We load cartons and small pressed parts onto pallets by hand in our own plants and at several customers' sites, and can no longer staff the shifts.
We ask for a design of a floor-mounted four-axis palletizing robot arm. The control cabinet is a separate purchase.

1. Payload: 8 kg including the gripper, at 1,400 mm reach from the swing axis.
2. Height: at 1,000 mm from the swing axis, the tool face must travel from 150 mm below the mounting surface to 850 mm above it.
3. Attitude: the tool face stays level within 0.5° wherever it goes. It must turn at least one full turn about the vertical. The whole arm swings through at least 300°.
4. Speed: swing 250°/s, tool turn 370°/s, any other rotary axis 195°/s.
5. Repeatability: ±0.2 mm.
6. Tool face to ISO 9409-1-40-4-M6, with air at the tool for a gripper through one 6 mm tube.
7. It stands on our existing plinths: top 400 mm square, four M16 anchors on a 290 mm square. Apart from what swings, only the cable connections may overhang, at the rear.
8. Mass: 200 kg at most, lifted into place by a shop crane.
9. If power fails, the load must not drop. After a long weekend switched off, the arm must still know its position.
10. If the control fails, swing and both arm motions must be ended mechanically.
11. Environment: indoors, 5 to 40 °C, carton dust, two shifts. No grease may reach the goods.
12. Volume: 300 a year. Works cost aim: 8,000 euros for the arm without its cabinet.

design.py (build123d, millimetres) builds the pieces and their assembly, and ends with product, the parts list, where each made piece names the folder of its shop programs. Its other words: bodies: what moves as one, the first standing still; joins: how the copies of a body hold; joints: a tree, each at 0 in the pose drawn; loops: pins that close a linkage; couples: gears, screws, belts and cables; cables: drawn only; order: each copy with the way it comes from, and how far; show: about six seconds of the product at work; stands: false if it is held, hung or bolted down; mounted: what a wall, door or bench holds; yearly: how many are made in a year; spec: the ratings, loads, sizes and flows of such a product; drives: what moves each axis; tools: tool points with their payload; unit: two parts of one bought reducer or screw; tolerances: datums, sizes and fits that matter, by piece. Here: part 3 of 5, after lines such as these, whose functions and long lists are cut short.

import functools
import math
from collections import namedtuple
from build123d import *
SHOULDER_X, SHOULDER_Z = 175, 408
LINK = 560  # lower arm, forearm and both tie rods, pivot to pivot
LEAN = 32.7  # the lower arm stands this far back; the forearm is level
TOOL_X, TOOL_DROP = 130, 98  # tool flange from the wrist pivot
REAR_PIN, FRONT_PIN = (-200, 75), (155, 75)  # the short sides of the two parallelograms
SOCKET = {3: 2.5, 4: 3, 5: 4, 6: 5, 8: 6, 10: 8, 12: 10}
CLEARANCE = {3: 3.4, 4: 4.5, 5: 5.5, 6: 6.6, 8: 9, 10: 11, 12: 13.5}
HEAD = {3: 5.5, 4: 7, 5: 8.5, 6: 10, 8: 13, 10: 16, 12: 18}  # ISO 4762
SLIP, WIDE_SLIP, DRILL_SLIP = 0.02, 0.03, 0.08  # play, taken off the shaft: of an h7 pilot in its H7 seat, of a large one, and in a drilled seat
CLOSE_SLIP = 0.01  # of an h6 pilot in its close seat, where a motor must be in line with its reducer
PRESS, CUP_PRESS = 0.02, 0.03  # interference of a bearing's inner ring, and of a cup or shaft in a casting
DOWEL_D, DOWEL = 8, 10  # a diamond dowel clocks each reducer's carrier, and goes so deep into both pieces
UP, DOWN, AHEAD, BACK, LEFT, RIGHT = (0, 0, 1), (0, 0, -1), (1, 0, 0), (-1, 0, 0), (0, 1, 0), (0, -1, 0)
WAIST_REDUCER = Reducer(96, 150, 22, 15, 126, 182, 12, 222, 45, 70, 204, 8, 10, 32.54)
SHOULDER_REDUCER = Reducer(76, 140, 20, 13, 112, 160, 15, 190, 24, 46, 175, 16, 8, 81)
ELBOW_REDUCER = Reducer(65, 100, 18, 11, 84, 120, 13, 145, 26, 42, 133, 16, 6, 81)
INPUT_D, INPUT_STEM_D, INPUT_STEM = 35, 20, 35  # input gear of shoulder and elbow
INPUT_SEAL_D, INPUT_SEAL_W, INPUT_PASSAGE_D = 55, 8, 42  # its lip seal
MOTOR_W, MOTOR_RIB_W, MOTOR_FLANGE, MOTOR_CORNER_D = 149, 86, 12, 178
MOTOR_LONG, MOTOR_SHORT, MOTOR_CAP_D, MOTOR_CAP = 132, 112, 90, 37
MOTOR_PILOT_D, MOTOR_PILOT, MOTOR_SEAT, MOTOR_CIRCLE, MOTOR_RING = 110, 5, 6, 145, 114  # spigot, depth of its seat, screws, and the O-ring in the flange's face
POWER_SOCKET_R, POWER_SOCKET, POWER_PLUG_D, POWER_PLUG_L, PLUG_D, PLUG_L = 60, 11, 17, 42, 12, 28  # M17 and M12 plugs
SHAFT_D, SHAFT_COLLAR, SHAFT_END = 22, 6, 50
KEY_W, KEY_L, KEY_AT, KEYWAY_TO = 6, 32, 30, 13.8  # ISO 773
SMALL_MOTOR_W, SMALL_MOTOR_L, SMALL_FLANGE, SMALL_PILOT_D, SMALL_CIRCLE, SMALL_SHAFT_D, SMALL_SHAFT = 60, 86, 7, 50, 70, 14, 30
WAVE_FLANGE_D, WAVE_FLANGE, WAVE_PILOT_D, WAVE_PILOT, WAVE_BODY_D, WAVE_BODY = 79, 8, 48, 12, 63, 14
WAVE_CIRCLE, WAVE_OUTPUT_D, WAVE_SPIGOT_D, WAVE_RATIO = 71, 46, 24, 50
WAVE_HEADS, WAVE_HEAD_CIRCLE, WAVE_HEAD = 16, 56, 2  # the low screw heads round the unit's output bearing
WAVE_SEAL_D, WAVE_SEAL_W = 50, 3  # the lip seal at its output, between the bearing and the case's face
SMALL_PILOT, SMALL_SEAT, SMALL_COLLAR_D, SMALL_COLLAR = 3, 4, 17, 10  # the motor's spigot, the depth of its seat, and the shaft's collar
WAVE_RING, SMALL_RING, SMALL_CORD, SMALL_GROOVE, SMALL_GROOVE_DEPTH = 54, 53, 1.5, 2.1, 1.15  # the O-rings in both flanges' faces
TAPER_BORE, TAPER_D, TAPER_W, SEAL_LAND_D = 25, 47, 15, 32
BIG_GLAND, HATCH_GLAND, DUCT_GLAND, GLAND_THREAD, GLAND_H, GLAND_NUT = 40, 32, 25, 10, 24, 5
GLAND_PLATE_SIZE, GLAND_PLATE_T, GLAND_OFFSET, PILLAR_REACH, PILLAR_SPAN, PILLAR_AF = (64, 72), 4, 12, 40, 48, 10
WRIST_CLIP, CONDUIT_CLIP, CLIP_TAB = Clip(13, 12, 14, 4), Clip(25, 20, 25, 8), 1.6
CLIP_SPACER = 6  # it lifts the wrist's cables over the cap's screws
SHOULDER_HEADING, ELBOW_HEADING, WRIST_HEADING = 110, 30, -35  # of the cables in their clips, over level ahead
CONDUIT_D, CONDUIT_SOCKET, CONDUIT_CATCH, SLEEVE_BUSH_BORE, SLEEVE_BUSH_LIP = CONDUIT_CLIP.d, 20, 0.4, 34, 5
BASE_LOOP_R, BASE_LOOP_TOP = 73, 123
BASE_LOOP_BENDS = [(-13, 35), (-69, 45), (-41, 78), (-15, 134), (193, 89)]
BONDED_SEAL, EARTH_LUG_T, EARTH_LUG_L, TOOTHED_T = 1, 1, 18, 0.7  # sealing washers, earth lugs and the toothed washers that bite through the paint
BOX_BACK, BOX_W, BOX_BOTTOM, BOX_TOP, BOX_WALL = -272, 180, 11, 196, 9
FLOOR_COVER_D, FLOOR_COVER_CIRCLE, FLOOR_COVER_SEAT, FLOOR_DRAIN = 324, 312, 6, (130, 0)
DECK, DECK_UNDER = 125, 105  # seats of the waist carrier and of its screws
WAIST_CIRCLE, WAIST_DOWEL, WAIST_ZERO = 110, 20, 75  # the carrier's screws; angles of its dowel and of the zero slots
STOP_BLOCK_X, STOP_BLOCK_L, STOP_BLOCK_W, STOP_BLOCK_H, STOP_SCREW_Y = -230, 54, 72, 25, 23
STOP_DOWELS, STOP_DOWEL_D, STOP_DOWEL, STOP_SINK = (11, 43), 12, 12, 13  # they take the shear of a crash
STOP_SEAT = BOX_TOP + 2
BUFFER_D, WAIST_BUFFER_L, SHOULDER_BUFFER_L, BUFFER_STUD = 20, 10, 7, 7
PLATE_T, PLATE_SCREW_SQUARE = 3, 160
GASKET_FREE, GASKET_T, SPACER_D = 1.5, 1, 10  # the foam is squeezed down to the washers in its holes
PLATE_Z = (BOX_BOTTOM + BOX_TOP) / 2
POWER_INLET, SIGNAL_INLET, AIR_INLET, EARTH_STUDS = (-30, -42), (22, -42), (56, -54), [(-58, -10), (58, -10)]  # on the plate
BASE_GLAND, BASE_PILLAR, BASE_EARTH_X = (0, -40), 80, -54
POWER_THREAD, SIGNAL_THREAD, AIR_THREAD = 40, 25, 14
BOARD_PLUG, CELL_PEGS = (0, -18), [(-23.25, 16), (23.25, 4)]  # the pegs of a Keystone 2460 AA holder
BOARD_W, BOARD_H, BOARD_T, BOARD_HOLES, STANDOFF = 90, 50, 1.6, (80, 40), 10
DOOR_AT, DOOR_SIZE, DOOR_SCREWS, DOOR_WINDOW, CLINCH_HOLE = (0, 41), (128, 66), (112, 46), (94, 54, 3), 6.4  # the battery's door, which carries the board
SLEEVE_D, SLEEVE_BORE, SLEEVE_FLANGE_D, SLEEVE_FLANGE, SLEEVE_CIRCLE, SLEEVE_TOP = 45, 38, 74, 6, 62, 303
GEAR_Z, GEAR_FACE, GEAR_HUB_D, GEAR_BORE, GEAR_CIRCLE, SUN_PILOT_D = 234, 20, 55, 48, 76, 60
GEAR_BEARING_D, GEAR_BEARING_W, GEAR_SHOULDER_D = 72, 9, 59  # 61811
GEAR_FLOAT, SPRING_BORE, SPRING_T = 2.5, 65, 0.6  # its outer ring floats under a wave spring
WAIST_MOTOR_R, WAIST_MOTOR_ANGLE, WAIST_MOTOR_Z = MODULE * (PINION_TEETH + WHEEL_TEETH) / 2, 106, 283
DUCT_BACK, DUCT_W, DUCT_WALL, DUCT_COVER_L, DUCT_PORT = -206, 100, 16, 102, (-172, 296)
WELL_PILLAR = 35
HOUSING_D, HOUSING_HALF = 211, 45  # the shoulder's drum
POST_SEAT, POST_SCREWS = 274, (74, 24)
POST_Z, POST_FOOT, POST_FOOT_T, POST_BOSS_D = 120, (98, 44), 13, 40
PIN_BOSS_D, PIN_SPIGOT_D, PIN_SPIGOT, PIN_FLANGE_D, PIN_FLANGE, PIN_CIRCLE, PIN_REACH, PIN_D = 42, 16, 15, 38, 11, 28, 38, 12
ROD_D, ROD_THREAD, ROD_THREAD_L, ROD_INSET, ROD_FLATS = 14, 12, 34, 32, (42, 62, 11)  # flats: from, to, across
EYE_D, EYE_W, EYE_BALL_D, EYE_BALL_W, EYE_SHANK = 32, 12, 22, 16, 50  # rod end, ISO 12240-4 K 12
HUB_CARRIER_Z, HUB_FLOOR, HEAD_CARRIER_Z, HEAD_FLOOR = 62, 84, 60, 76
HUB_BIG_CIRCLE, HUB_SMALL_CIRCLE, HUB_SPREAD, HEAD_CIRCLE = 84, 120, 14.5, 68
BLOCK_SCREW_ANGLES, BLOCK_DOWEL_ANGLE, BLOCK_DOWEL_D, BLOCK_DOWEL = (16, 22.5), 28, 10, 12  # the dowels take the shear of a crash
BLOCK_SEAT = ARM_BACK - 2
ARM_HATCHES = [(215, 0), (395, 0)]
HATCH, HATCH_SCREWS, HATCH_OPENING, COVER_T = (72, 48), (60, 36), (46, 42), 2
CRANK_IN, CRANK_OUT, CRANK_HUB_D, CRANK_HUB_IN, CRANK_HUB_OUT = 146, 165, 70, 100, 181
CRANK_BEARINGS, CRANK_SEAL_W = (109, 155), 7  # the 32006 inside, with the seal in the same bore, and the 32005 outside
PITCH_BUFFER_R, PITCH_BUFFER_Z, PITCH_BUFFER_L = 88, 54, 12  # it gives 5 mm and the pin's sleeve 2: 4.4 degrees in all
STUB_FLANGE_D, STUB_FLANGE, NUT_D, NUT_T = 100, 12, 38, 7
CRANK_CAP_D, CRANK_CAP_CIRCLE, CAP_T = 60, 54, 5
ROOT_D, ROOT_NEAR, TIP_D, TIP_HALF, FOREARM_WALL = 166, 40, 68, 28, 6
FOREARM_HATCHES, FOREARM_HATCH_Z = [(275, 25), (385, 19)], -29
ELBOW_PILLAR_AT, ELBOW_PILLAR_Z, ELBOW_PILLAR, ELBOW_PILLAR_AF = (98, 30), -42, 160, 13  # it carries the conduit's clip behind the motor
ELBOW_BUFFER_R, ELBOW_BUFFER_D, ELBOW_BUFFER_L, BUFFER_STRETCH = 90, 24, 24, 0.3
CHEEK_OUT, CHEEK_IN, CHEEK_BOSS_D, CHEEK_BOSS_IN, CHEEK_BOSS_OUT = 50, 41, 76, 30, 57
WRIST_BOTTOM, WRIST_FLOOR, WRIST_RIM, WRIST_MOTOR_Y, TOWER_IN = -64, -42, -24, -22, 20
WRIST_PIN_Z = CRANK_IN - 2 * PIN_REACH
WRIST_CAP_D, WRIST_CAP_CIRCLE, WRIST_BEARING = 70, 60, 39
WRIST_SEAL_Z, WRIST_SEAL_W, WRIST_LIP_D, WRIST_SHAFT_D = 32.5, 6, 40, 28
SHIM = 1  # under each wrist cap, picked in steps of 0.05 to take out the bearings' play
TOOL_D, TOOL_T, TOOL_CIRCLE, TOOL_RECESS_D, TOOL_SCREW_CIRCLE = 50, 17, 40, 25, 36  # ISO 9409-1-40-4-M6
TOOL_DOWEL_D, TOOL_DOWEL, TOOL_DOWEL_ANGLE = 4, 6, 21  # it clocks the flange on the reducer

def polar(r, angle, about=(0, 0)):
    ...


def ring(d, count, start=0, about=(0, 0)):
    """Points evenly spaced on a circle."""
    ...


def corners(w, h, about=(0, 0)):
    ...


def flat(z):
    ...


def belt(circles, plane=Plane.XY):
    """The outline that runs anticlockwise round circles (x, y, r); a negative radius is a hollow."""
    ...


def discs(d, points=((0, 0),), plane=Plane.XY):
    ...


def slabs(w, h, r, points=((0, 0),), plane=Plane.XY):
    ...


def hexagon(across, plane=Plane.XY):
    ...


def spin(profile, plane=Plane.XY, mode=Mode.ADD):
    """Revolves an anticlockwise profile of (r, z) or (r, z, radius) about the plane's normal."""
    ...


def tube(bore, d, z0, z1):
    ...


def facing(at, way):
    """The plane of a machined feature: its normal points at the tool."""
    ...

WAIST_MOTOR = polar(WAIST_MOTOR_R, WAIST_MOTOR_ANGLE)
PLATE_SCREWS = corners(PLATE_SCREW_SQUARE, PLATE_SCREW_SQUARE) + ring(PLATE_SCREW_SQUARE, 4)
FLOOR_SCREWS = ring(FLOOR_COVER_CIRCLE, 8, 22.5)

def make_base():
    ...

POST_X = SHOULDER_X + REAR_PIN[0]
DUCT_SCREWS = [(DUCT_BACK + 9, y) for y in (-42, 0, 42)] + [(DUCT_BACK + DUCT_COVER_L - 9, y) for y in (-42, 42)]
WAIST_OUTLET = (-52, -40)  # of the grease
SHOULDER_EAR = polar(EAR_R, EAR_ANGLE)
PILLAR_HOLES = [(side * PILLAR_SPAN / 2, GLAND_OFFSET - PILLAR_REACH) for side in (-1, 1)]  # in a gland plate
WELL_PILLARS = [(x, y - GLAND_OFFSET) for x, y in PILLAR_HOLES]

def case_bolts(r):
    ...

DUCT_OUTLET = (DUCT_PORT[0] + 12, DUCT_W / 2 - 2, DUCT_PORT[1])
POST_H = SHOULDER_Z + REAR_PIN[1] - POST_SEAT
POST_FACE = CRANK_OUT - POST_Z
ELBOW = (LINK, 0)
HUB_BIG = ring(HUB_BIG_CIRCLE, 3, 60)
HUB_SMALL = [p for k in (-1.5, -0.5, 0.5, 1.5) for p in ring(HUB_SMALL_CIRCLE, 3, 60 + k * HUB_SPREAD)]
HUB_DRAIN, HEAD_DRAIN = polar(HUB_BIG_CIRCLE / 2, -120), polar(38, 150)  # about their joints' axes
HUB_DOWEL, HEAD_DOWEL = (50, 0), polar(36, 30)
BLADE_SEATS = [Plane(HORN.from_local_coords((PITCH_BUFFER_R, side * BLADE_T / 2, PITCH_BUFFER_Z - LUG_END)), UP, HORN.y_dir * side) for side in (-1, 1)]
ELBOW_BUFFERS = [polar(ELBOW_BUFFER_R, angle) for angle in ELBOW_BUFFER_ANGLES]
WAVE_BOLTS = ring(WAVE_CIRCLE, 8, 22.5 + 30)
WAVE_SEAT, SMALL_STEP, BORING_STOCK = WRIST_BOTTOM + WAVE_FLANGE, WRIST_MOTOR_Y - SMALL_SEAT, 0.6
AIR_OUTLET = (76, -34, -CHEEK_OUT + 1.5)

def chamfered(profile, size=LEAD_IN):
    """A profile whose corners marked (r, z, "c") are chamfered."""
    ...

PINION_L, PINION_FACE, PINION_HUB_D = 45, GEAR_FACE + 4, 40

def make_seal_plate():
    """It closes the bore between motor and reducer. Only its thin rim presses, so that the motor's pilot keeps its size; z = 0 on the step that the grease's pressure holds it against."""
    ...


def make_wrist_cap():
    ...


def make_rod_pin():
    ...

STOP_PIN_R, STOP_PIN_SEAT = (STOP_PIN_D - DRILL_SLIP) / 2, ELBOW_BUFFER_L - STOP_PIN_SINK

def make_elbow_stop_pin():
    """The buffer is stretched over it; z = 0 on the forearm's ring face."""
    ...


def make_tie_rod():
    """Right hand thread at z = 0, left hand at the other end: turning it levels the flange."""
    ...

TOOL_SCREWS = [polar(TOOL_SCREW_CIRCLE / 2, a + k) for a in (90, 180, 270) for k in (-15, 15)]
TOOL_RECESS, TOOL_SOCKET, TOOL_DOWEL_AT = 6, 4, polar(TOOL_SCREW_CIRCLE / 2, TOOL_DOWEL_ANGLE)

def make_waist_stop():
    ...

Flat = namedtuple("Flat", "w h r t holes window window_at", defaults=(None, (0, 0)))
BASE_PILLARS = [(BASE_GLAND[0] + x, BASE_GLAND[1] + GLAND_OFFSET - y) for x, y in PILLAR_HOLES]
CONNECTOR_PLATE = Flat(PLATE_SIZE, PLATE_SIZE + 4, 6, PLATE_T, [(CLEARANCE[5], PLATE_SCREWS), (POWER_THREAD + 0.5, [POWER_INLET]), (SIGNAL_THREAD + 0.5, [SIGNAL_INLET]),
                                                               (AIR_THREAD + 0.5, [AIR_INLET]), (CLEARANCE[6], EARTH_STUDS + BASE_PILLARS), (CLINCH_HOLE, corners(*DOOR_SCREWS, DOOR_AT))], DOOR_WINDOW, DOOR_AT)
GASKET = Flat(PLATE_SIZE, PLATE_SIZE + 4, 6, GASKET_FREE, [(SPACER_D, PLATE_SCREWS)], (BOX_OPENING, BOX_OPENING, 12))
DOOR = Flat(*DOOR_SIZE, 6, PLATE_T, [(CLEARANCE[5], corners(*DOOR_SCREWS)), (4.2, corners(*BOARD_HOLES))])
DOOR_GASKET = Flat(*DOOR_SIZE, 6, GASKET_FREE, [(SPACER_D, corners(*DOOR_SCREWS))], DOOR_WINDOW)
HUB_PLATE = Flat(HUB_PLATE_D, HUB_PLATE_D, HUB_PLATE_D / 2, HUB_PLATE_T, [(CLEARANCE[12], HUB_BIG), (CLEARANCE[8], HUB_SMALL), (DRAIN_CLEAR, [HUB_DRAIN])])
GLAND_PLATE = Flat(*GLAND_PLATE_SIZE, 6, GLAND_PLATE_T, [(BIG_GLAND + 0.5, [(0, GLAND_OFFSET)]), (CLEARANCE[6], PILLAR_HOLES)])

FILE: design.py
FLOOR_COVER = Flat(FLOOR_COVER_D, FLOOR_COVER_D, FLOOR_COVER_D / 2, COVER_T, [(CLEARANCE[5], FLOOR_SCREWS), (6, [FLOOR_DRAIN])])
DUCT_COVER_X = DUCT_BACK + DUCT_COVER_L / 2
DUCT_COVER = Flat(DUCT_COVER_L - 2, DUCT_W - 2, 4, COVER_T, [(CLEARANCE[5], [(x - DUCT_COVER_X, y) for x, y in DUCT_SCREWS])])
HATCH_COVER = Flat(*HATCH, 6, COVER_T, [(CLEARANCE[4], corners(*HATCH_SCREWS)), (HATCH_GLAND + 0.5, [(0, 0)])])
BOARD = Flat(BOARD_W, BOARD_H, 0, BOARD_T, [(3.2, corners(*BOARD_HOLES)), (2.6, CELL_PEGS)])


def flat_piece(f):
    with BuildPart() as piece:
        with BuildSketch():
            Circle(f.r) if 2 * f.r == f.w else RectangleRounded(f.w, f.h, f.r) if f.r else Rectangle(f.w, f.h)
            if f.window:
                with Locations(f.window_at):
                    RectangleRounded(*f.window, mode=Mode.SUBTRACT)
            for d, points in f.holes:
                with Locations(*points):
                    Circle(d / 2, mode=Mode.SUBTRACT)
        extrude(amount=f.t)
    return piece.part


def make_connector_plate():
    return flat_piece(CONNECTOR_PLATE)


def make_gasket():
    return flat_piece(GASKET)


def make_battery_door():
    return flat_piece(DOOR)


def make_door_gasket():
    return flat_piece(DOOR_GASKET)


def make_hub_plate():
    return flat_piece(HUB_PLATE)


def make_gland_plate():
    return flat_piece(GLAND_PLATE)


def make_floor_cover():
    return flat_piece(FLOOR_COVER)


def make_duct_cover():
    return flat_piece(DUCT_COVER)


def make_hatch_cover():
    return flat_piece(HATCH_COVER)


def make_battery_board():
    return flat_piece(BOARD)


# ================================================================ bought pieces
def lathed(profile):
    with BuildPart() as piece:
        spin(chamfered(profile))
    return piece.part

@functools.cache
def make_screw(d, length):
    """ISO 4762"""
    with BuildPart() as screw:
        r, head, tip = d / 2, HEAD[d] / 2, min(0.12 * d, 0.6)
        spin([(0, -length), (r - tip, -length), (r, tip - length), (r, 0), (head, 0), (head, 0.9 * d), (head - 0.09 * d, d), (0, d)])
        extrude(hexagon(SOCKET[d], flat(d)), -0.55 * d, mode=Mode.SUBTRACT)
    return screw.part


@functools.cache
def make_button_screw(d, length):
    """ISO 7380"""
    with BuildPart() as screw:
        r, head, high = d / 2, {3: 5.7, 4: 7.6, 5: 9.5, 6: 10.5, 8: 14}[d] / 2, 0.55 * d
        spin([(0, -length), (r - 0.5, -length), (r, 0.5 - length), (r, 0), (head, 0), (head, 0.15 * high), (0.78 * head, 0.8 * high, 0.6 * d), (0.42 * head, high), (0, high)])
        extrude(hexagon(0.62 * d, flat(high)), -0.6 * high, mode=Mode.SUBTRACT)
    return screw.part


def make_dowel(d, length):
    """ISO 2338"""
    with BuildPart() as dowel:
        spin(chamfered([(0, 0), (d / 2, 0, "c"), (d / 2, length, "c"), (0, length)], d / 10))
    return dowel.part


def make_diamond_dowel(d, length):
    """The upper half is pressed in. The lower half slides, and is relieved along X, so that it only clocks a piece that a pilot centres."""
    with BuildPart() as dowel:
        head, shank = (d - SLIP) / 2, (d + PRESS) / 2
        spin(chamfered([(0, 0), (head, 0, "c"), (head, length / 2), (shank, length / 2), (shank, length, "c"), (0, length)], d / 10))
        with BuildSketch():
            Circle(d)
            Polygon((0.4 * d, 0), (0, 0.75 * d), (-0.4 * d, 0), (0, -0.75 * d), align=None, mode=Mode.SUBTRACT)
        extrude(amount=length / 2, mode=Mode.SUBTRACT)
    return dowel.part


def make_clinch_nut():
    return lathed([(2.5, -0.9), (CLINCH_HOLE / 2, -0.9), (CLINCH_HOLE / 2, 0), (4.35, 0), (4.35, 2), (2.5, 2)])


def make_nut(d, across, high):
    with BuildPart() as nut:
        extrude(hexagon(across), high)
        r, edge = across / 2, min(across * 0.06, high / 3)
        spin([(d / 2, 0), (r - 0.2, 0), (r * 1.2, edge), (r * 1.2, high - edge), (r - 0.2, high), (d / 2, high)], mode=Mode.INTERSECT)
    return nut.part


def make_lock_nut():
    with BuildPart() as nut:
        spin([(TAPER_BORE / 2, 0), (16, 0), (NUT_D / 2, 2), (NUT_D / 2, NUT_T), (TAPER_BORE / 2, NUT_T)])
        with PolarLocations(NUT_D / 2, 4):
            Box(4, 5, 3 * NUT_T, mode=Mode.SUBTRACT)
    return nut.part


def make_o_ring(bore, cord=2):
    with BuildPart() as o_ring:
        Torus((bore + cord) / 2, cord / 2)
    return o_ring.part


def make_lip_seal(shaft, d, width):
    """ISO 6194: rubber over a steel case, a quarter of a millimetre over its seat."""
    r, out = shaft / 2, (d + 0.25) / 2
    return lathed([(r + 0.8, 0), (out, 0), (out, width), (out - 1.6, width), (out - 1.6, 1.6), (r + 2.4, 1.6), (r + 2.4, width - 1), (r + 0.8, width - 1), (r - 0.25, width - 2.5), (r + 0.8, width - 4)])


def make_taper_cone(bore, d, width, edge):
    """Inner ring with its rollers; z = 0 is its back face."""
    r = d / 2
    with BuildPart() as cone:
        spin(chamfered([(bore / 2, 0, "c"), (r - 6.5, 0), (r - 6.5, 1), (r - 2.3, 1), (r - 2.3, 3), (r - 5.3, width - 1), (bore / 2, width - 1, "c")], edge))
    return cone.part


def make_taper_cup(d, width):
    r = d / 2
    return lathed([(r - 2.4, 3.5), (r, 3.5), (r, width, "c"), (r - 5.26, width), (r - 5.26, width - 1)])


def make_ball_ring(bore, d, width, outer):
    """One ring of a deep groove bearing; the balls are drawn as a rib on the inner one."""
    r, w = (bore + d) / 4, width
    if outer:
        return lathed([(r + 1, 0), (d / 2, 0, "c"), (d / 2, w, "c"), (r + 1, w), (r + 1, 0.75 * w + 0.03), (r + 2.53, w / 2), (r + 1, 0.25 * w - 0.03)])
    return lathed([(bore / 2, 0, "c"), (r - 1, 0), (r - 1, 0.25 * w), (r + 1, 0.25 * w), (r + 2.5, w / 2), (r + 1, 0.75 * w), (r - 1, 0.75 * w), (r - 1, w), (bore / 2, w, "c")])


def make_wave_spring():
    """It is drawn 0.2 into both faces that it presses on; z = 0 on the bearing."""
    with BuildPart() as spring:
        r, high = GEAR_BEARING_D / 2, GEAR_FLOAT + 0.4 - SPRING_T
        with BuildSketch(Plane.XZ):
            with BuildLine():
                faces = [Spline([(r * (k / 2 - 1), high * (k % 2) + lift - 0.2) for k in range(5)], tangents=[(1, 0)] * 5) for lift in (0, SPRING_T)]
                for end in (0, 1):
                    Line(faces[0] @ end, faces[1] @ end)
            make_face()
        extrude(amount=r, both=True)
        spin(tube(SPRING_BORE, GEAR_BEARING_D - 0.5, -1, GEAR_FLOAT + 1), mode=Mode.INTERSECT)
    return spring.part


# ---- cycloidal reducers: z = 0 on the carrier's face, the output toward +z
O_GROOVE, O_DEPTH = 2.8, 1.55
CARRIER_HOLES = {WAIST_REDUCER: [(10, 20, ring(WAIST_CIRCLE, 9))],
                 SHOULDER_REDUCER: [(12, 23, HUB_BIG), (8, 17, HUB_SMALL)],
                 ELBOW_REDUCER: [(10, 21, ring(HEAD_CIRCLE, 6))]}
CARRIER_DOWEL = {WAIST_REDUCER: polar(WAIST_CIRCLE / 2, -WAIST_DOWEL), SHOULDER_REDUCER: HUB_DOWEL, ELBOW_REDUCER: HEAD_DOWEL}
CARRIER_DRAIN = {SHOULDER_REDUCER: HUB_DRAIN, ELBOW_REDUCER: HEAD_DRAIN}
# Bore of the O-ring in the carrier's face. At shoulder and elbow it lies inside the screws, and the drain has its own.
FACE_RING, DRAIN_RING = {WAIST_REDUCER: 134, SHOULDER_REDUCER: 60, ELBOW_REDUCER: 46}, 8


def face_groove(bore, width=O_GROOVE, depth=O_DEPTH):
    """The groove for an O-ring of this bore in a flange's face at z = 0."""
    spin(tube(bore - 0.8, bore - 0.8 + 2 * width, -depth, 0), mode=Mode.SUBTRACT)


def make_reducer_case(r):
    with BuildPart() as case:
        out, mouth, pins, end, ring_z = (r.case_d - (WIDE_SLIP if r is WAIST_REDUCER else CLOSE_SLIP)) / 2, r.nose_d / 2 + 0.1, r.core_d / 2 + 0.5, 2 - r.length, -r.seat - 8
        # The waist's unit has no seal of its own, and its grease passes between case and carrier
        nose = [(mouth + 1.5, -r.case_from), (mouth + 1.5, -r.nose), (mouth, -r.nose)] if r is WAIST_REDUCER else [(mouth, -r.case_from)]
        spin(chamfered([(mouth, end), (out, end, "c"), (out, ring_z - O_GROOVE / 2), (out - O_DEPTH, ring_z - O_GROOVE / 2), (out - O_DEPTH, ring_z + O_GROOVE / 2), (out, ring_z + O_GROOVE / 2),
                        (out, -r.seat), (r.flange_d / 2, -r.seat), (r.flange_d / 2, -r.flange_from), (out, -r.flange_from), (out, -r.case_from, "c"), *nose,
                        (mouth, -r.nose - r.bearing), (pins, -r.nose - r.bearing), (pins, 8 + r.bearing - r.length), (mouth, 8 + r.bearing - r.length)]))
        extrude(discs(CLEARANCE[r.bolt], case_bolts(r), flat(-r.seat)), r.seat, mode=Mode.SUBTRACT)
    return case.part


def make_main_bearing(r):
    return lathed(tube(r.core_d + 0.04, r.nose_d + 0.2, 0.02, r.bearing))


def make_reducer_carrier(r):
    """Output flange, hold flange, and the crankshafts and cycloid discs between them, undrawn."""
    with BuildPart() as carrier:
        out, core, groove, back = (r.nose_d - WIDE_SLIP) / 2, r.core_d / 2, FACE_RING[r] / 2 - 0.4, -r.length
        if r is WAIST_REDUCER:
            hole, sun = SLEEVE_D / 2 + 0.1, SUN_PILOT_D / 2
            bore = [(hole, 0), (hole, -10), (hole + O_DEPTH - 0.1, -10), (hole + O_DEPTH - 0.1, -10 - O_GROOVE), (hole, -10 - O_GROOVE), (hole, -44), (sun + 1, -44), (sun + 1, back + 10), (39, back + 10), (39, back)]
        else:
            bore = [(INPUT_STEM_D / 2 + 1, 0), (INPUT_STEM_D / 2 + 1, -46), (INPUT_D / 2 + 1, -46), (INPUT_D / 2 + 1, back)]
        spin(chamfered([(out, back), (out, back + 7.98), (core, back + 7.98), (core, 0.02 - r.nose), (out, 0.02 - r.nose), (out, 0, "c"),
                        (groove + O_GROOVE, 0), (groove + O_GROOVE, -O_DEPTH), (groove, -O_DEPTH), (groove, 0), *bore]))
        for d, depth, points in CARRIER_HOLES[r]:
            extrude(discs(d, points), -depth, mode=Mode.SUBTRACT)
        extrude(discs(DOWEL_D, [CARRIER_DOWEL[r]]), -DOWEL - 1, mode=Mode.SUBTRACT)
        if r in CARRIER_DRAIN:
            extrude(discs(5, [CARRIER_DRAIN[r]]), back, mode=Mode.SUBTRACT)
            spin(tube(DRAIN_RING - 0.8, DRAIN_RING - 0.8 + 2 * O_GROOVE, -O_DEPTH, 0), Plane((*CARRIER_DRAIN[r], 0)), Mode.SUBTRACT)
    return carrier.part


def make_input_gear():
    """Sits on the motor's shaft; z = 0 is the motor's face."""
    with BuildPart() as gear:
        end = SHAFT_END + INPUT_STEM
        spin(chamfered([(SHAFT_D / 2, SHAFT_COLLAR, "c"), (INPUT_D / 2, SHAFT_COLLAR, "c"), (INPUT_D / 2, SHAFT_END + 7, "c"), (INPUT_STEM_D / 2, SHAFT_END + 7), (INPUT_STEM_D / 2, end, "c"),
                        (CLEARANCE[8] / 2, end), (CLEARANCE[8] / 2, SHAFT_END + 1), (SHAFT_D / 2, SHAFT_END + 1)]))
        extrude(slabs(KEYWAY_TO, KEY_W, 0, [(KEYWAY_TO / 2, 0)]), SHAFT_END, mode=Mode.SUBTRACT)
    return gear.part


def make_waist_input():
    """The waist reducer's hollow sun shaft, which is supplied apart and slides into the input bearing; z = 0 under the centre gear."""
    with BuildPart() as sun:
        r = SUN_PILOT_D / 2 - SLIP / 2
        spin(chamfered([(GEAR_BORE / 2, -62), (r, -62, "c"), (r, -13), (r + 3, -13), (r + 3, -8), (44, -8), (44, 0), (r, 0), (r, 4, "c"), (GEAR_BORE / 2, 4)]))
        extrude(discs(5, ring(GEAR_CIRCLE, 6)), -8, mode=Mode.SUBTRACT)
    return sun.part


# ---- servo motors: z = 0 on the flange's face, the shaft toward +z
ENCODER_SOCKET = (MOTOR_CAP_D / 2 + 27, 0, -22)


def power_socket(length):
    return (POWER_SOCKET_R, 0, -length - POWER_SOCKET)


def make_motor_housing(length):
    with BuildPart() as housing:
        with BuildSketch():
            Rectangle(MOTOR_W, MOTOR_W)
            Circle(MOTOR_CORNER_D / 2, mode=Mode.INTERSECT)
            with PolarLocations(MOTOR_CIRCLE / 2, 4, 45):
                Circle(CLEARANCE[8] / 2, mode=Mode.SUBTRACT)
        extrude(amount=-MOTOR_FLANGE)
        with BuildSketch(flat(-MOTOR_FLANGE)):
            RectangleRounded(MOTOR_W, MOTOR_RIB_W, 3)
            RectangleRounded(MOTOR_RIB_W, MOTOR_W, 3)
        extrude(amount=MOTOR_FLANGE - length)
        with BuildSketch(flat(-MOTOR_FLANGE - 6)):  # cooling grooves
            with PolarLocations(MOTOR_W / 2, 4):
                with GridLocations(1, 11, 1, 7):
                    Rectangle(16, 5)
        extrude(amount=MOTOR_FLANGE + 12 - length, mode=Mode.SUBTRACT)
        r = (MOTOR_PILOT_D - CLOSE_SLIP) / 2
        spin(chamfered([(0, 0), (r, 0), (r, MOTOR_PILOT, "c"), (0, MOTOR_PILOT)]))
        face_groove(MOTOR_RING)
        spin([(0, -length), (20, -length), (20, 14 - length), (52, 14 - length), (52, -16), (26, -16), (26, 1), (13, 1), (13, MOTOR_PILOT), (0, MOTOR_PILOT)], mode=Mode.SUBTRACT)
        extrude(slabs(24, 24, 3, plane=facing(power_socket(length), DOWN)), -POWER_SOCKET)
        extrude(discs(POWER_PLUG_D, plane=facing(power_socket(length), DOWN)), -10, mode=Mode.SUBTRACT)
    return housing.part


def make_motor_stator(length):
    return lathed([(35, 44 - length), (48, 44 - length), (48, 49 - length), (52, 49 - length), (52, -23), (48, -23), (48, -18), (35, -18), (35, -23), (31.5, -23), (31.5, 49 - length), (35, 49 - length)])


def make_motor_rotor(length):
    with BuildPart() as rotor:
        r = (SHAFT_D - SLIP) / 2
        spin(chamfered([(0, -length - 22), (4.5, -length - 22), (4.5, -length), (8.5, -length), (8.5, 13 - length), (14, 13 - length), (14, 49 - length), (31, 49 - length), (31, -23), (15, -23), (15, -14),
                        (12.5, -14), (12.5, SHAFT_COLLAR), (r, SHAFT_COLLAR), (r, SHAFT_END, "c"), (4, SHAFT_END), (4, SHAFT_END - 19), (0, SHAFT_END - 19)]))
        extrude(slabs(KEY_W, KEY_L, KEY_W / 2 - 0.01, plane=facing((SHAFT_D / 2 - 3.5, 0, KEY_AT), AHEAD)), 4, mode=Mode.SUBTRACT)
    return rotor.part


def make_key(w=KEY_W, length=KEY_L):
    with BuildPart() as key:
        extrude(slabs(w, length, w / 2 - 0.01), w)
    return key.part


def make_motor_brake():
    return lathed([(14.5, 0), (48, 0), (48, 18), (44, 18), (44, 23), (48, 23), (48, 27), (14.5, 27)])


def make_motor_cap():
    with BuildPart() as cap:
        r = MOTOR_CAP_D / 2
        spin([(0, -MOTOR_CAP), (r, -MOTOR_CAP, 4), (r, 0), (r - 3, 0), (r - 3, 3 - MOTOR_CAP), (0, 3 - MOTOR_CAP)])
        extrude(slabs(24, 24, 4, plane=facing(ENCODER_SOCKET, AHEAD)), r - 2.9 - ENCODER_SOCKET[0])
        extrude(discs(PLUG_D, plane=facing(ENCODER_SOCKET, AHEAD)), -10, mode=Mode.SUBTRACT)
    return cap.part


def make_plug(thread, length):
    """A keyed circular plug whose coupling screws into its socket; the cable leaves at +z."""
    r, out = thread / 2, 0.62 * thread
    return lathed([(0, -8), (r, -8), (r, 0), (out, 0), (out, 10), (out - 0.5, 10), (out - 0.5, length - 6), (out - 2, length), (0, length)])


SMALL_SOCKETS = [(12, SMALL_MOTOR_W / 2 + 8, -z) for z in (SMALL_MOTOR_L - 34, SMALL_MOTOR_L - 12)]


def make_small_motor_housing():
    with BuildPart() as housing:
        with BuildSketch():
            Rectangle(SMALL_MOTOR_W, SMALL_MOTOR_W)
            Circle(40, mode=Mode.INTERSECT)
            with PolarLocations(SMALL_CIRCLE / 2, 4, 45):
                Circle(CLEARANCE[4] / 2, mode=Mode.SUBTRACT)
        extrude(amount=-SMALL_FLANGE)
        with BuildSketch(flat(-SMALL_FLANGE)):
            Rectangle(SMALL_MOTOR_W, SMALL_MOTOR_W)
            with PolarLocations(SMALL_CIRCLE / 2 + 5, 4, 45):
                Circle(10, mode=Mode.SUBTRACT)
        extrude(amount=SMALL_FLANGE - SMALL_MOTOR_L)
        spin(tube(0, SMALL_PILOT_D - CLOSE_SLIP, 0, SMALL_PILOT))
        face_groove(SMALL_RING, SMALL_GROOVE, SMALL_GROOVE_DEPTH)
        spin([(0, -SMALL_MOTOR_L - 24), (26, -SMALL_MOTOR_L - 24, 3), (26, -SMALL_MOTOR_L), (0, -SMALL_MOTOR_L)])
        end = -SMALL_MOTOR_L
        spin([(0, end - 22), (24, end - 22), (24, end), (5.02, end), (5.02, end + 8), (27, end + 8), (27, -9), (SMALL_COLLAR_D / 2 + 0.02, -9), (SMALL_COLLAR_D / 2 + 0.02, SMALL_PILOT), (0, SMALL_PILOT)], mode=Mode.SUBTRACT)
        for x, y, z in SMALL_SOCKETS:
            extrude(slabs(18, 18, 2, plane=facing((x, y, z), AHEAD)), -2 * x)
            extrude(discs(PLUG_D, plane=facing((x, y, z), AHEAD)), -10, mode=Mode.SUBTRACT)
    return housing.part


def make_small_motor_rotor():
    with BuildPart() as rotor:
        end, r = -SMALL_MOTOR_L, (SMALL_SHAFT_D - SLIP) / 2
        spin(chamfered([(0, end - 14), (5, end - 14), (5, end + 8.03), (8, end + 8.03), (8, end + 32), (15, end + 32), (15, -14), (11, -14), (11, -9.03),
                        (SMALL_COLLAR_D / 2, -9.03), (SMALL_COLLAR_D / 2, SMALL_COLLAR), (r, SMALL_COLLAR), (r, SMALL_SHAFT, "c"), (3, SMALL_SHAFT), (3, SMALL_SHAFT - 13), (0, SMALL_SHAFT - 13)]))
        extrude(slabs(5, 16, 2.49, plane=facing((4, 0, 20), AHEAD)), 4, mode=Mode.SUBTRACT)
    return rotor.part


# ---- strain wave unit: z = 0 on the flange's seat, the output toward -z
WAVE_FACE = TOOL_T - TOOL_DROP - WAVE_SEAT
WAVE_ROLLERS = -14.5


def make_wave_case():
    with BuildPart() as case:
        low, bore, seat = -WAVE_FLANGE - WAVE_BODY, WAVE_OUTPUT_D / 2 + 0.3, WAVE_SEAL_D / 2
        spin(chamfered([(seat, low), (WAVE_BODY_D / 2, low, "c"), (WAVE_BODY_D / 2, -WAVE_FLANGE), (WAVE_FLANGE_D / 2, -WAVE_FLANGE), (WAVE_FLANGE_D / 2, 0, "c"), ((WAVE_PILOT_D - CLOSE_SLIP) / 2, 0),
                        ((WAVE_PILOT_D - CLOSE_SLIP) / 2, WAVE_PILOT, "c"), (22, WAVE_PILOT), (22, 0), (bore, 0), (bore, WAVE_ROLLERS + 3.7), (bore + 3.7, WAVE_ROLLERS), (bore, WAVE_ROLLERS - 3.7),
                        (bore, low + WAVE_SEAL_W), (seat, low + WAVE_SEAL_W)]))
        face_groove(WAVE_RING)
        extrude(discs(CLEARANCE[4], WAVE_BOLTS), -WAVE_FLANGE, mode=Mode.SUBTRACT)
        with BuildSketch(flat(low)):
            with PolarLocations(WAVE_HEAD_CIRCLE / 2, WAVE_HEADS):
                Circle(HEAD[3] / 2)
                RegularPolygon(1, 6, major_radius=False, mode=Mode.SUBTRACT)
        extrude(amount=-WAVE_HEAD)
    return case.part


def make_wave_rollers():
    r = WAVE_OUTPUT_D / 2
    return lathed([(r, WAVE_ROLLERS - 4), (r + 4, WAVE_ROLLERS), (r, WAVE_ROLLERS + 4), (r - 2, WAVE_ROLLERS)])


def make_wave_seal():
    """It is pressed into the case, and its lip runs on the output."""
    r, out, low = WAVE_OUTPUT_D / 2, (WAVE_SEAL_D + 0.25) / 2, -WAVE_FLANGE - WAVE_BODY
    return lathed([(r + 0.5, low), (out, low), (out, low + WAVE_SEAL_W), (r + 0.5, low + WAVE_SEAL_W), (r - 0.25, low + WAVE_SEAL_W / 2)])


def make_wave_output():
    """Inner ring of the crossed roller bearing, with the flexspline's cup."""
    with BuildPart() as output:
        r, spigot = WAVE_OUTPUT_D / 2, (WAVE_SPIGOT_D - SLIP) / 2
        spin(chamfered([(0, WAVE_FACE - 3), (spigot, WAVE_FACE - 3, "c"), (spigot, WAVE_FACE), (r, WAVE_FACE), (r, WAVE_ROLLERS - 4.05), (r - 2.03, WAVE_ROLLERS), (r, WAVE_ROLLERS + 4.05), (r, -10),
                        (21.8, -10), (21.8, 11), (21, 11), (21, -9), (0, -9)]))
        extrude(discs(4, TOOL_SCREWS, flat(WAVE_FACE)), 10, mode=Mode.SUBTRACT)
        extrude(discs(TOOL_DOWEL_D, [TOOL_DOWEL_AT], flat(WAVE_FACE)), TOOL_DOWEL + 1, mode=Mode.SUBTRACT)
    return output.part


def make_wave_generator():
    """Its hub drives the cam through an Oldham coupling, which takes up what offset the pilots leave."""
    with BuildPart() as generator:
        top = WRIST_MOTOR_Y - WAVE_SEAT - SMALL_COLLAR
        spin(chamfered([(SMALL_SHAFT_D / 2, 3.5), (20.9, 3.5), (20.9, 10), (12, 10), (12, top), (SMALL_SHAFT_D / 2, top, "c")]))
        extrude(slabs(9.3, 5, 0, [(9.3 / 2, 0)]), top, mode=Mode.SUBTRACT)
    return generator.part


# ---- fittings
def make_rod_end():
    """The eye lies about Z, the shank along +X."""
    with BuildPart() as eye:
        spin([(0, -EYE_W / 2), (EYE_D / 2, -EYE_W / 2, 2), (EYE_D / 2, EYE_W / 2, 2), (0, EYE_W / 2)])
        spin([(0, 12), (5.5, 12), (8.7, 22), (8.7, EYE_SHANK - 7), (0, EYE_SHANK - 7)], Plane.YZ)
        extrude(hexagon(19, Plane.YZ.offset(EYE_SHANK - 7)), 7)
        extrude(discs(ROD_THREAD, plane=Plane.YZ.offset(EYE_SHANK)), -24, mode=Mode.SUBTRACT)
        Sphere(EYE_BALL_D / 2 + 0.03, mode=Mode.SUBTRACT)
    return eye.part


def make_rod_end_ball():
    with BuildPart() as ball:
        Sphere(EYE_BALL_D / 2)
        spin(tube(PIN_D, EYE_D, -EYE_BALL_W / 2, EYE_BALL_W / 2), mode=Mode.INTERSECT)
    return ball.part


def make_eye_bolt():
    with BuildPart() as eye:
        spin([(0, -17), (4.4, -17), (5, -16.4), (5, 0), (11, 0), (11, 4), (7, 10), (0, 10)])
        with Locations((0, 0, 25)):
            Torus(16, 4.5, rotation=(90, 0, 0))
    return eye.part


def make_buffer(length):
    """The key's socket in its stud is reached through the middle."""
    return lathed([(0, -BUFFER_STUD), (3, -BUFFER_STUD), (3, 0), (BUFFER_D / 2, 0), (BUFFER_D / 2, length, 2), (3.5, length), (3.5, 2), (0, 2)])


def make_elbow_buffer():
    bore = STOP_PIN_R - BUFFER_STRETCH / 2
    return lathed([(bore, 0), (ELBOW_BUFFER_D / 2, 0), (ELBOW_BUFFER_D / 2, ELBOW_BUFFER_L, 1), (bore, ELBOW_BUFFER_L)])


def make_sleeve_bush():
    """Its rounded mouth keeps the cables off the steel; z = 0 on the sleeve's end."""
    r, bore = (SLEEVE_BORE + 0.04) / 2, SLEEVE_BUSH_BORE / 2
    return lathed([(bore + 1, -14), (r, -14, "c"), (r, 0), (SLEEVE_D / 2, 0), (SLEEVE_D / 2, SLEEVE_BUSH_LIP), (bore, SLEEVE_BUSH_LIP, 4), (bore, -8)])


def make_grease_nipple():
    with BuildPart() as nipple:
        spin([(0, -6), (4, -6), (4, 0), (2.4, 0), (2.4, 6), (3.2, 7.5), (2, 10), (0, 10)])
        extrude(hexagon(9), 3.5)
    return nipple.part


def make_blanking_plug():
    with BuildPart() as plug:
        spin([(0, -9), (10, -9), (10, 0), (12.5, 0), (12.5, 5, 1.5), (0, 5)])
        extrude(hexagon(8, flat(5)), -4, mode=Mode.SUBTRACT)
    return plug.part


# The harness: each cable's diameter, and its place in the bundle at the waist, in the lower arm, in the forearm and in the duct
DIAMETER = {"J1": 9, "J2": 9, "J3": 8, "J4": 6, "E1": 6, "E2": 6, "E3": 6, "E4": 6, "air": 6}
# At the waist the thick cables lie in the middle, where a bend is widest for them at any twist
IN_SLEEVE = {"J1": (-5, 0), "J2": (5, 0), "J3": (0, -9), **{name: polar(12, angle) for name, angle in (("E2", 40), ("J4", 73), ("E1", 107), ("E4", 140), ("E3", 220), ("air", 320))}}
IN_ARM = dict(zip(("J3", "E3", "J4", "E4", "air"), ring(13.4, 5)))
IN_FOREARM = dict(zip(("air", "J4", "E4"), ring(8, 3)))
IN_DUCT = {"J1": (0, -3.5), "E1": (0, 5)}


def make_gland(thread, bundle):
    """Its insert has a hole for each cable, and the cap nut squeezes it; z = 0 on the wall's outer face."""
    with BuildPart() as gland:
        r = thread / 2
        spin([(r - 3, -GLAND_THREAD), (r, -GLAND_THREAD), (r, GLAND_H, 2), (0, GLAND_H), (0, 8), (r - 3, 8)])
        for z, high in ((0, 5), (9, 10)):
            extrude(hexagon(thread + 4, flat(z)), high)
        extrude(discs(thread - 6), 8, mode=Mode.SUBTRACT)
        for name, at in bundle.items():
            extrude(discs(DIAMETER[name], [at]), GLAND_H, mode=Mode.SUBTRACT)
    return gland.part


def make_conduit_gland(thread, bundle):
    """Its insert grips the cables inside the thread. The conduit goes into the socket over it, where a catch with a lead-in locks into its ribs; z = 0 on the wall's outer face."""
    with BuildPart() as gland:
        r, bore, floor, catch = thread / 2, CONDUIT_D / 2, GLAND_H - CONDUIT_SOCKET, GLAND_H - 10
        spin([(0, -GLAND_THREAD), (r, -GLAND_THREAD), (r, GLAND_H, 1), (0, GLAND_H)])
        for z, high in ((0, 5), (9, 10)):
            extrude(hexagon(thread + 4, flat(z)), high)
        spin([(0, floor), (bore, floor), (bore, catch), (bore - CONDUIT_CATCH, catch), (bore - CONDUIT_CATCH, catch + 1), (bore, catch + 3), (bore, GLAND_H - 2), (bore + 1, GLAND_H), (0, GLAND_H)], mode=Mode.SUBTRACT)
        for name, at in bundle.items():
            extrude(discs(DIAMETER[name], [at], flat(floor)), -floor - GLAND_THREAD, mode=Mode.SUBTRACT)
    return gland.part


def make_pillar(length, stud=0, d=6, across=PILLAR_AF):
    """A hexagon pillar, tapped in its top, with a stud or a second thread at its foot."""
    with BuildPart() as pillar:
        extrude(hexagon(across), length)
        extrude(discs(d, plane=flat(length)), -2 * d, mode=Mode.SUBTRACT)
        extrude(discs(d), -stud) if stud else extrude(discs(d), 2 * d, mode=Mode.SUBTRACT)
    return pillar.part


def clip_eye(c):
    return c.reach, c.d / 2 + 2.5


def make_cable_clip(c):
    """A rubber-lined P-clip; z = 0 under its tab, the cables along X."""
    with BuildPart() as clip:
        extrude(discs(c.d + 4, [clip_eye(c)], Plane.YZ), c.w / 2, both=True)
        extrude(slabs(c.w, c.reach + c.screw + 1, 0, [(0, (c.reach - c.screw - 1) / 2)]), CLIP_TAB)
        extrude(discs(c.d, [clip_eye(c)], Plane.YZ), c.w / 2, both=True, mode=Mode.SUBTRACT)
        extrude(discs(CLEARANCE[c.screw]), CLIP_TAB, mode=Mode.SUBTRACT)
    return clip.part


def make_earth_lug(screw):
    """A crimped ring terminal; its wire leaves along X."""
    with BuildPart() as lug:
        extrude(belt([(0, 0, screw), (EARTH_LUG_L - 8, 0, 2)]), EARTH_LUG_T)
        extrude(discs(5, [(0, 3)], Plane.YZ.offset(EARTH_LUG_L)), -9)
        extrude(discs(screw + 0.4), EARTH_LUG_T, mode=Mode.SUBTRACT)
    return lug.part


def make_inlet(thread, bore=0):
    """A panel receptacle or bulkhead union; z = 0 on the plate's outer face."""
    r = thread / 2
    hollow = [(bore / 2, 20), (bore / 2, -20)] if bore else [(r - 3, 20), (r - 3, 8), (0, 8), (0, -20)]
    return lathed([(r, -20), (r, 0), (r + 4, 0), (r + 4, 4), (r, 4), (r, 20, "c"), *hollow])


def make_air_union():
    with BuildPart() as union:
        spin([(0, -6), (2.5, -6), (2.5, 0), (5, 0), (5, 8), (0, 8)])
        spin(tube(0, 12, -16, 16), facing((0, 0, 12), LEFT))
        spin(tube(0, 6, -16, 16), facing((0, 0, 12), LEFT), Mode.SUBTRACT)
    return union.part


# ================================================================ where the links stand
ELBOW_X, ELBOW_Z = polar(LINK, 90 + LEAN, (SHOULDER_X, SHOULDER_Z))
WRIST_X = ELBOW_X + LINK
SIDEWAYS, FLIP, HERE = Rot(90, 0, 0), Rot(180, 0, 0), Pos(0, 0, 0)
AT_SHOULDER = Pos(SHOULDER_X, 0, SHOULDER_Z) * SIDEWAYS
AT_ARM = AT_SHOULDER * Rot(0, 0, 90 + LEAN)
AT_HEAD = AT_ARM * Pos(*ELBOW, 0)
AT_ELBOW = Pos(ELBOW_X, 0, ELBOW_Z) * SIDEWAYS
AT_WRIST = Pos(WRIST_X, 0, ELBOW_Z) * SIDEWAYS
AT_POST = Pos(POST_X, -POST_Z, POST_SEAT) * SIDEWAYS
AT_PLATE = Plane((BOX_BACK - GASKET_T, 0, PLATE_Z), RIGHT, BACK).location
AT_DOOR = AT_PLATE * Pos(*DOOR_AT, PLATE_T + GASKET_T)
AT_BOARD = AT_DOOR * Pos(0, 0, PLATE_T - STANDOFF) * Rot(0, 180, 0)
AT_FLOOR = Pos(0, 0, FLOOR_COVER_SEAT) * FLIP
AT_STOP, AT_BLOCK = Pos(STOP_BLOCK_X, 0, STOP_SEAT), AT_ARM * Pos(0, 0, BLOCK_SEAT) * FLIP
AT_WAVE = Pos(WRIST_X + TOOL_X, 0, ELBOW_Z + WAVE_SEAT)
AT_TOOL = Pos(WRIST_X + TOOL_X, 0, ELBOW_Z - TOOL_DROP)
AT_SMALL_MOTOR = Pos(WRIST_X + TOOL_X, 0, ELBOW_Z + WRIST_MOTOR_Y) * Rot(0, 180, 0)
WAIST_CARRIER = Pos(0, 0, DECK) * FLIP
WAIST_CASE = Rot(0, 0, WAIST_MOTOR_ANGLE) * WAIST_CARRIER
SHOULDER_CARRIER, SHOULDER_CASE = AT_ARM * Pos(0, 0, HUB_CARRIER_Z), AT_SHOULDER * Pos(0, 0, HUB_CARRIER_Z)
ELBOW_CARRIER, ELBOW_CASE = AT_HEAD * Pos(0, 0, HEAD_CARRIER_Z), AT_ELBOW * Pos(0, 0, HEAD_CARRIER_Z)
AT_WHEEL = Pos(0, 0, GEAR_Z) * Rot(0, 0, WAIST_MOTOR_ANGLE)
AT_PINION = Pos(*WAIST_MOTOR, WAIST_MOTOR_Z - SHAFT_COLLAR - PINION_L) * Rot(0, 0, WAIST_MOTOR_ANGLE)
WAIST_ROTOR = Pos(*WAIST_MOTOR, WAIST_MOTOR_Z) * Rot(0, 0, WAIST_MOTOR_ANGLE) * FLIP
# J1, J2 and J3: flange and length
MOTORS = [(Pos(*WAIST_MOTOR, WAIST_MOTOR_Z) * Rot(0, 0, 90) * FLIP, MOTOR_LONG),
          (AT_SHOULDER * Pos(0, 0, -HOUSING_HALF) * Rot(0, 0, -90), MOTOR_LONG),
          (AT_ELBOW * Pos(0, 0, -HOUSING_HALF) * Rot(0, 0, 90), MOTOR_SHORT)]
FRONTS = [place for place, _ in MOTORS]
BACKS = [place * Pos(0, 0, -length) * Rot(0, 0, -90) for place, length in MOTORS]
ROTORS = [WAIST_ROTOR, *FRONTS[1:]]
POWER_PLUGS = [place * facing(power_socket(length), DOWN).location for place, length in MOTORS] + [AT_SMALL_MOTOR * facing(SMALL_SOCKETS[0], AHEAD).location]
ENCODER_PLUGS = [place * facing(ENCODER_SOCKET, AHEAD).location for place in BACKS] + [AT_SMALL_MOTOR * facing(SMALL_SOCKETS[1], AHEAD).location]
# post, crank's rear, crank's front, wrist
PINS = [AT_POST * Pos(0, POST_H, POST_FACE), AT_ELBOW * Pos(*REAR_PIN, CRANK_OUT), AT_ELBOW * Pos(*FRONT_PIN, CRANK_IN) * FLIP, AT_WRIST * Pos(*FRONT_PIN, WRIST_PIN_Z)]
RODS = [AT_SHOULDER * Pos(*REAR_PIN, CRANK_OUT + PIN_REACH) * Rot(0, 0, 90 + LEAN), AT_ELBOW * Pos(*FRONT_PIN, CRANK_IN - PIN_REACH)]
FAR_EYES = [rod * Pos(LINK, 0, 0) * Rot(0, 0, 180) for rod in RODS]
AT_BIG_TAPER = AT_ELBOW * Pos(0, 0, CRANK_BEARINGS[0])
TAPERS = [AT_ELBOW * Pos(0, 0, CRANK_BEARINGS[1] + TAPER_W) * FLIP, AT_WRIST * Pos(0, 0, WRIST_BEARING), AT_WRIST * FLIP * Pos(0, 0, WRIST_BEARING)]
WRIST_CAPS = [AT_WRIST * side * Pos(0, 0, CHEEK_BOSS_OUT) for side in (HERE, FLIP)]
HATCHES = [AT_ARM * Pos(*p, BLOCK_SEAT) * FLIP for p in ARM_HATCHES] + [AT_ELBOW * Pos(*p, FOREARM_HATCH_Z) * FLIP for p in FOREARM_HATCHES]
INLETS = [AT_PLATE * Pos(*p, PLATE_T) for p in (POWER_INLET, SIGNAL_INLET, AIR_INLET)]
AT_UNION = AT_WRIST * facing(AIR_OUTLET, DOWN).location
SEAL_PLATES = [place * Pos(0, 0, MOTOR_SEAT) for place in FRONTS[1:]]

PITCH_BUFFERS = [AT_ELBOW * seat.location for seat in BLADE_SEATS]


def base_loop():
    """Places on the middle line of the harness's loop, with Z along it, from its gland in the base up to the sleeve. The bundle doesn't roll on the way."""
    places, side = [Pos(0, 0, BASE_LOOP_TOP) * FLIP], 0
    for turn, bend in BASE_LOOP_BENDS:
        side, steps = side + turn, math.ceil(bend / 30)
        for _ in range(steps):
            places.append(places[-1] * Rot(Z=side) * Pos(X=BASE_LOOP_R) * Rot(Y=bend / steps) * Pos(X=-BASE_LOOP_R) * Rot(Z=-side))
    return [place * FLIP for place in places[::-1]]


LOOP_START, *BASE_LOOP = base_loop()
# in the base, and over the sleeve
GLAND_PLATES = [AT_PLATE * Pos(BASE_GLAND[0], BASE_GLAND[1] + GLAND_OFFSET, -BASE_PILLAR) * FLIP, Pos(0, -GLAND_OFFSET, WAIST_MOTOR_Z + WELL_PILLAR)]
BIG_GLANDS = [place * Pos(0, GLAND_OFFSET, GLAND_PLATE_T) * Rot(0, 0, turn) for place, turn in zip(GLAND_PLATES, (round((GLAND_PLATES[0].inverse() * LOOP_START).orientation.Z), 0))]
HATCH_GLANDS = [place * Pos(0, 0, COVER_T) * Rot(0, 0, 90) for place in HATCHES]
AT_DUCT_GLAND = facing(DUCT_OUTLET, LEFT).location
CAP_SCREWS = ring(WRIST_CAP_CIRCLE, 6)
AT_CLIP = WRIST_CAPS[1] * Pos(*CAP_SCREWS[-1], CAP_T + CLIP_SPACER) * Rot(0, 0, -WRIST_HEADING)
AT_ELBOW_PILLAR = AT_ELBOW * Pos(*ELBOW_PILLAR_AT, ELBOW_PILLAR_Z) * FLIP
CONDUIT_CLIPS = [AT_SHOULDER * Pos(*SHOULDER_EAR, -HOUSING_HALF) * Rot(0, 0, 180 + SHOULDER_HEADING) * FLIP, AT_ELBOW_PILLAR * Pos(0, 0, ELBOW_PILLAR) * Rot(0, 0, 180 - ELBOW_HEADING)]
PLATE_LUGS = [AT_PLATE * Pos(*p, -TOOTHED_T) * Rot(0, 0, turn) * FLIP for p, turn in zip(EARTH_STUDS, (0, 180))]
AT_BASE_LUG = Pos(BASE_EARTH_X, 0, DECK_UNDER - TOOTHED_T) * Rot(0, 180, 0)
STOP_PINS = [AT_ELBOW * Pos(*p, ROOT_NEAR) for p in ELBOW_BUFFERS]
AT_WAIST_OUTLET = Pos(*WAIST_OUTLET, WAIST_MOTOR_Z)
CARRIERS = {WAIST_REDUCER: WAIST_CARRIER, SHOULDER_REDUCER: SHOULDER_CARRIER, ELBOW_REDUCER: ELBOW_CARRIER}
DRAINS = [AT_ARM * Pos(*HUB_DRAIN, HUB_FLOOR), AT_HEAD * Pos(*HEAD_DRAIN, HEAD_FLOOR)]
INPUT_ENDS = [place * Pos(0, 0, SHAFT_END + INPUT_STEM) for place in FRONTS[1:]]


def over(place, points, z, piece):
    """Copies of a piece on points of a face at z."""
    return [place * Pos(*p, z) * piece for p in points]


def bearings_of(r):
    return [Pos(0, 0, -r.nose - r.bearing), Pos(0, 0, 8 + r.bearing - r.length) * FLIP]


if __name__ == "__main__":
    screw, button = make_screw, make_button_screw
    long_housing, long_stator, long_rotor = make_motor_housing(MOTOR_LONG), make_motor_stator(MOTOR_LONG), make_motor_rotor(MOTOR_LONG)
    front_bearing, back_bearing = lathed(tube(25.04, 52, -13.97, 1)), lathed(tube(17.04, 40, 1, 12.97))
    brake, encoder, motor_cap, key = make_motor_brake(), lathed(tube(9.4, 58, -26, 0)), make_motor_cap(), make_key()
    plug, power_plug, gland_plate, sealing_washer = make_plug(PLUG_D, PLUG_L), make_plug(POWER_PLUG_D, POWER_PLUG_L), make_gland_plate(), lathed(tube(8.7, 14, 0, BONDED_SEAL))
    long_pillar, short_pillar, spacer, shim = make_pillar(BASE_PILLAR), make_pillar(WELL_PILLAR, 10), lathed(tube(5.3, SPACER_D, 0, GASKET_T)), lathed(tube(37, TAPER_D - 0.1, 0, SHIM))
    arm_gland, forearm_gland = make_conduit_gland(HATCH_GLAND, IN_ARM), make_gland(HATCH_GLAND, IN_FOREARM)
    big_gland_nut, hatch_gland_nut = make_nut(BIG_GLAND, 46, GLAND_NUT), make_nut(HATCH_GLAND, 36, GLAND_NUT)
    input_gear, input_seal, pivot_seal, motor_ring = make_input_gear(), make_lip_seal(INPUT_D, INPUT_SEAL_D, INPUT_SEAL_W), make_lip_seal(SEAL_LAND_D, TAPER_D, WRIST_SEAL_W), make_o_ring(MOTOR_RING)
    cone, cup, pin, rod, eye, ball = make_taper_cone(TAPER_BORE, TAPER_D, TAPER_W, 0.5), make_taper_cup(TAPER_D, TAPER_W), make_rod_pin(), make_tie_rod(), make_rod_end(), make_rod_end_ball()
    jam_nut, pin_washer, nipple = make_nut(ROD_THREAD, 18, 10.8), lathed(tube(6.4, 18, 0, 1.6)), make_grease_nipple()
    hatch_cover, wrist_cap, stop_pin, sleeve_bush, conduit_clip = make_hatch_cover(), make_wrist_cap(), make_elbow_stop_pin(), make_sleeve_bush(), make_cable_clip(CONDUIT_CLIP)
    waist_buffer, shoulder_buffer, pitch_buffer, elbow_buffer, seal_plate = make_buffer(WAIST_BUFFER_L), make_buffer(SHOULDER_BUFFER_L), make_buffer(PITCH_BUFFER_L), make_elbow_buffer(), make_seal_plate()
    stop_dowel, waist_dowel, carrier_dowel = make_dowel(BLOCK_DOWEL_D, 2 * BLOCK_DOWEL), make_dowel(STOP_DOWEL_D, 2 * STOP_DOWEL), make_diamond_dowel(DOWEL_D, 2 * DOWEL)
    toothed_washer, plate_lug, earth_nut, drain_ring, drain_washer = lathed(tube(6.4, 11, -TOOTHED_T, 0)), make_earth_lug(6), make_nut(6, 10, 5.2), make_o_ring(DRAIN_RING), lathed(tube(6.7, 11, 0, BONDED_SEAL))
    waist_bearing, shoulder_bearing, elbow_bearing = (make_main_bearing(r) for r in (WAIST_REDUCER, SHOULDER_REDUCER, ELBOW_REDUCER))
    eye_bolt, dowel, standoff, clinch_nut = make_eye_bolt(), make_dowel(6, 20), lathed(tube(3, 4.2, 0, STANDOFF)), make_clinch_nut()
    assembly = Compound(children=[
        HERE * make_base(),  # Base-1
        AT_PLATE * Pos(0, 0, -(GASKET_T + GASKET_FREE) / 2) * make_gasket(),  # Gasket-1
        *over(AT_PLATE, PLATE_SCREWS, -GASKET_T, spacer),  # Gasket spacer
        AT_PLATE * make_connector_plate(),  # Connector plate-1
        *over(AT_PLATE, PLATE_SCREWS, PLATE_T, screw(5, 12)),  # Plate screw
        INLETS[0] * make_inlet(POWER_THREAD),  # Power connector-1
        INLETS[0] * Pos(0, 0, -PLATE_T - 6) * make_nut(POWER_THREAD, 46, 6),  # Power connector nut-1
        INLETS[1] * make_inlet(SIGNAL_THREAD),  # Signal connector-1
        INLETS[1] * Pos(0, 0, -PLATE_T - 6) * make_nut(SIGNAL_THREAD, 32, 6),  # Signal connector nut-1
        INLETS[2] * make_inlet(AIR_THREAD, 6),  # Air inlet-1
        INLETS[2] * Pos(0, 0, -PLATE_T - 6) * make_nut(AIR_THREAD, 19, 6),  # Air inlet nut-1
        *[place * toothed_washer for place in PLATE_LUGS],  # Plate toothed washer
        *[place * plate_lug for place in PLATE_LUGS],  # Plate earth lug
        *[place * Pos(0, 0, EARTH_LUG_T) * screw(6, 16) for place in PLATE_LUGS],  # Earth screw
        *over(AT_PLATE, EARTH_STUDS, PLATE_T, earth_nut),  # Earth nut
        AT_BASE_LUG * lathed(tube(5.3, 10, -TOOTHED_T, 0)),  # Base toothed washer-1
        AT_BASE_LUG * make_earth_lug(5),  # Base earth lug-1
        AT_BASE_LUG * Pos(0, 0, EARTH_LUG_T) * screw(5, 10),  # Base earth screw-1
        *over(AT_PLATE, BASE_PILLARS, -BASE_PILLAR, long_pillar),  # Long pillar
        *over(HERE, WELL_PILLARS, WAIST_MOTOR_Z, short_pillar),  # Short pillar
        *[place * gland_plate for place in GLAND_PLATES],  # Gland plate
        *over(AT_PLATE, BASE_PILLARS, PLATE_T, screw(6, 12)),  # Pillar screw
        *[copy for place in GLAND_PLATES for copy in over(place, PILLAR_HOLES, GLAND_PLATE_T, screw(6, 12))],  # Gland plate screw
        BIG_GLANDS[0] * make_gland(BIG_GLAND, IN_SLEEVE),  # Base gland-1
        BIG_GLANDS[1] * make_gland(BIG_GLAND, IN_SLEEVE),  # Waist gland-1
        *[place * Pos(0, 0, -GLAND_PLATE_T - GLAND_NUT) * big_gland_nut for place in BIG_GLANDS],  # Large gland nut
        *[AT_PLATE * Pos(*p, 0) * FLIP * clinch_nut for p in corners(*DOOR_SCREWS, DOOR_AT)],  # Door nut
        AT_DOOR * Pos(0, 0, -(GASKET_T + GASKET_FREE) / 2) * make_door_gasket(),  # Door gasket-1
        *over(AT_DOOR, corners(*DOOR_SCREWS), -GASKET_T, spacer),  # Door spacer
        AT_DOOR * make_battery_door(),  # Battery door-1
        *over(AT_DOOR, corners(*DOOR_SCREWS), PLATE_T, screw(5, 12)),  # Door screw
        *[AT_DOOR * Pos(*p, PLATE_T) * FLIP * standoff for p in corners(*BOARD_HOLES)],  # Standoff
        AT_BOARD * make_battery_board(),  # Battery board-1
        *over(AT_BOARD, corners(*BOARD_HOLES), BOARD_T, screw(3, 8)),  # Board screw
        AT_FLOOR * make_floor_cover(),  # Floor cover-1
        *over(AT_FLOOR, FLOOR_SCREWS, COVER_T, button(5, 8)),  # Floor cover screw
        AT_STOP * make_waist_stop(),  # Waist stop-1
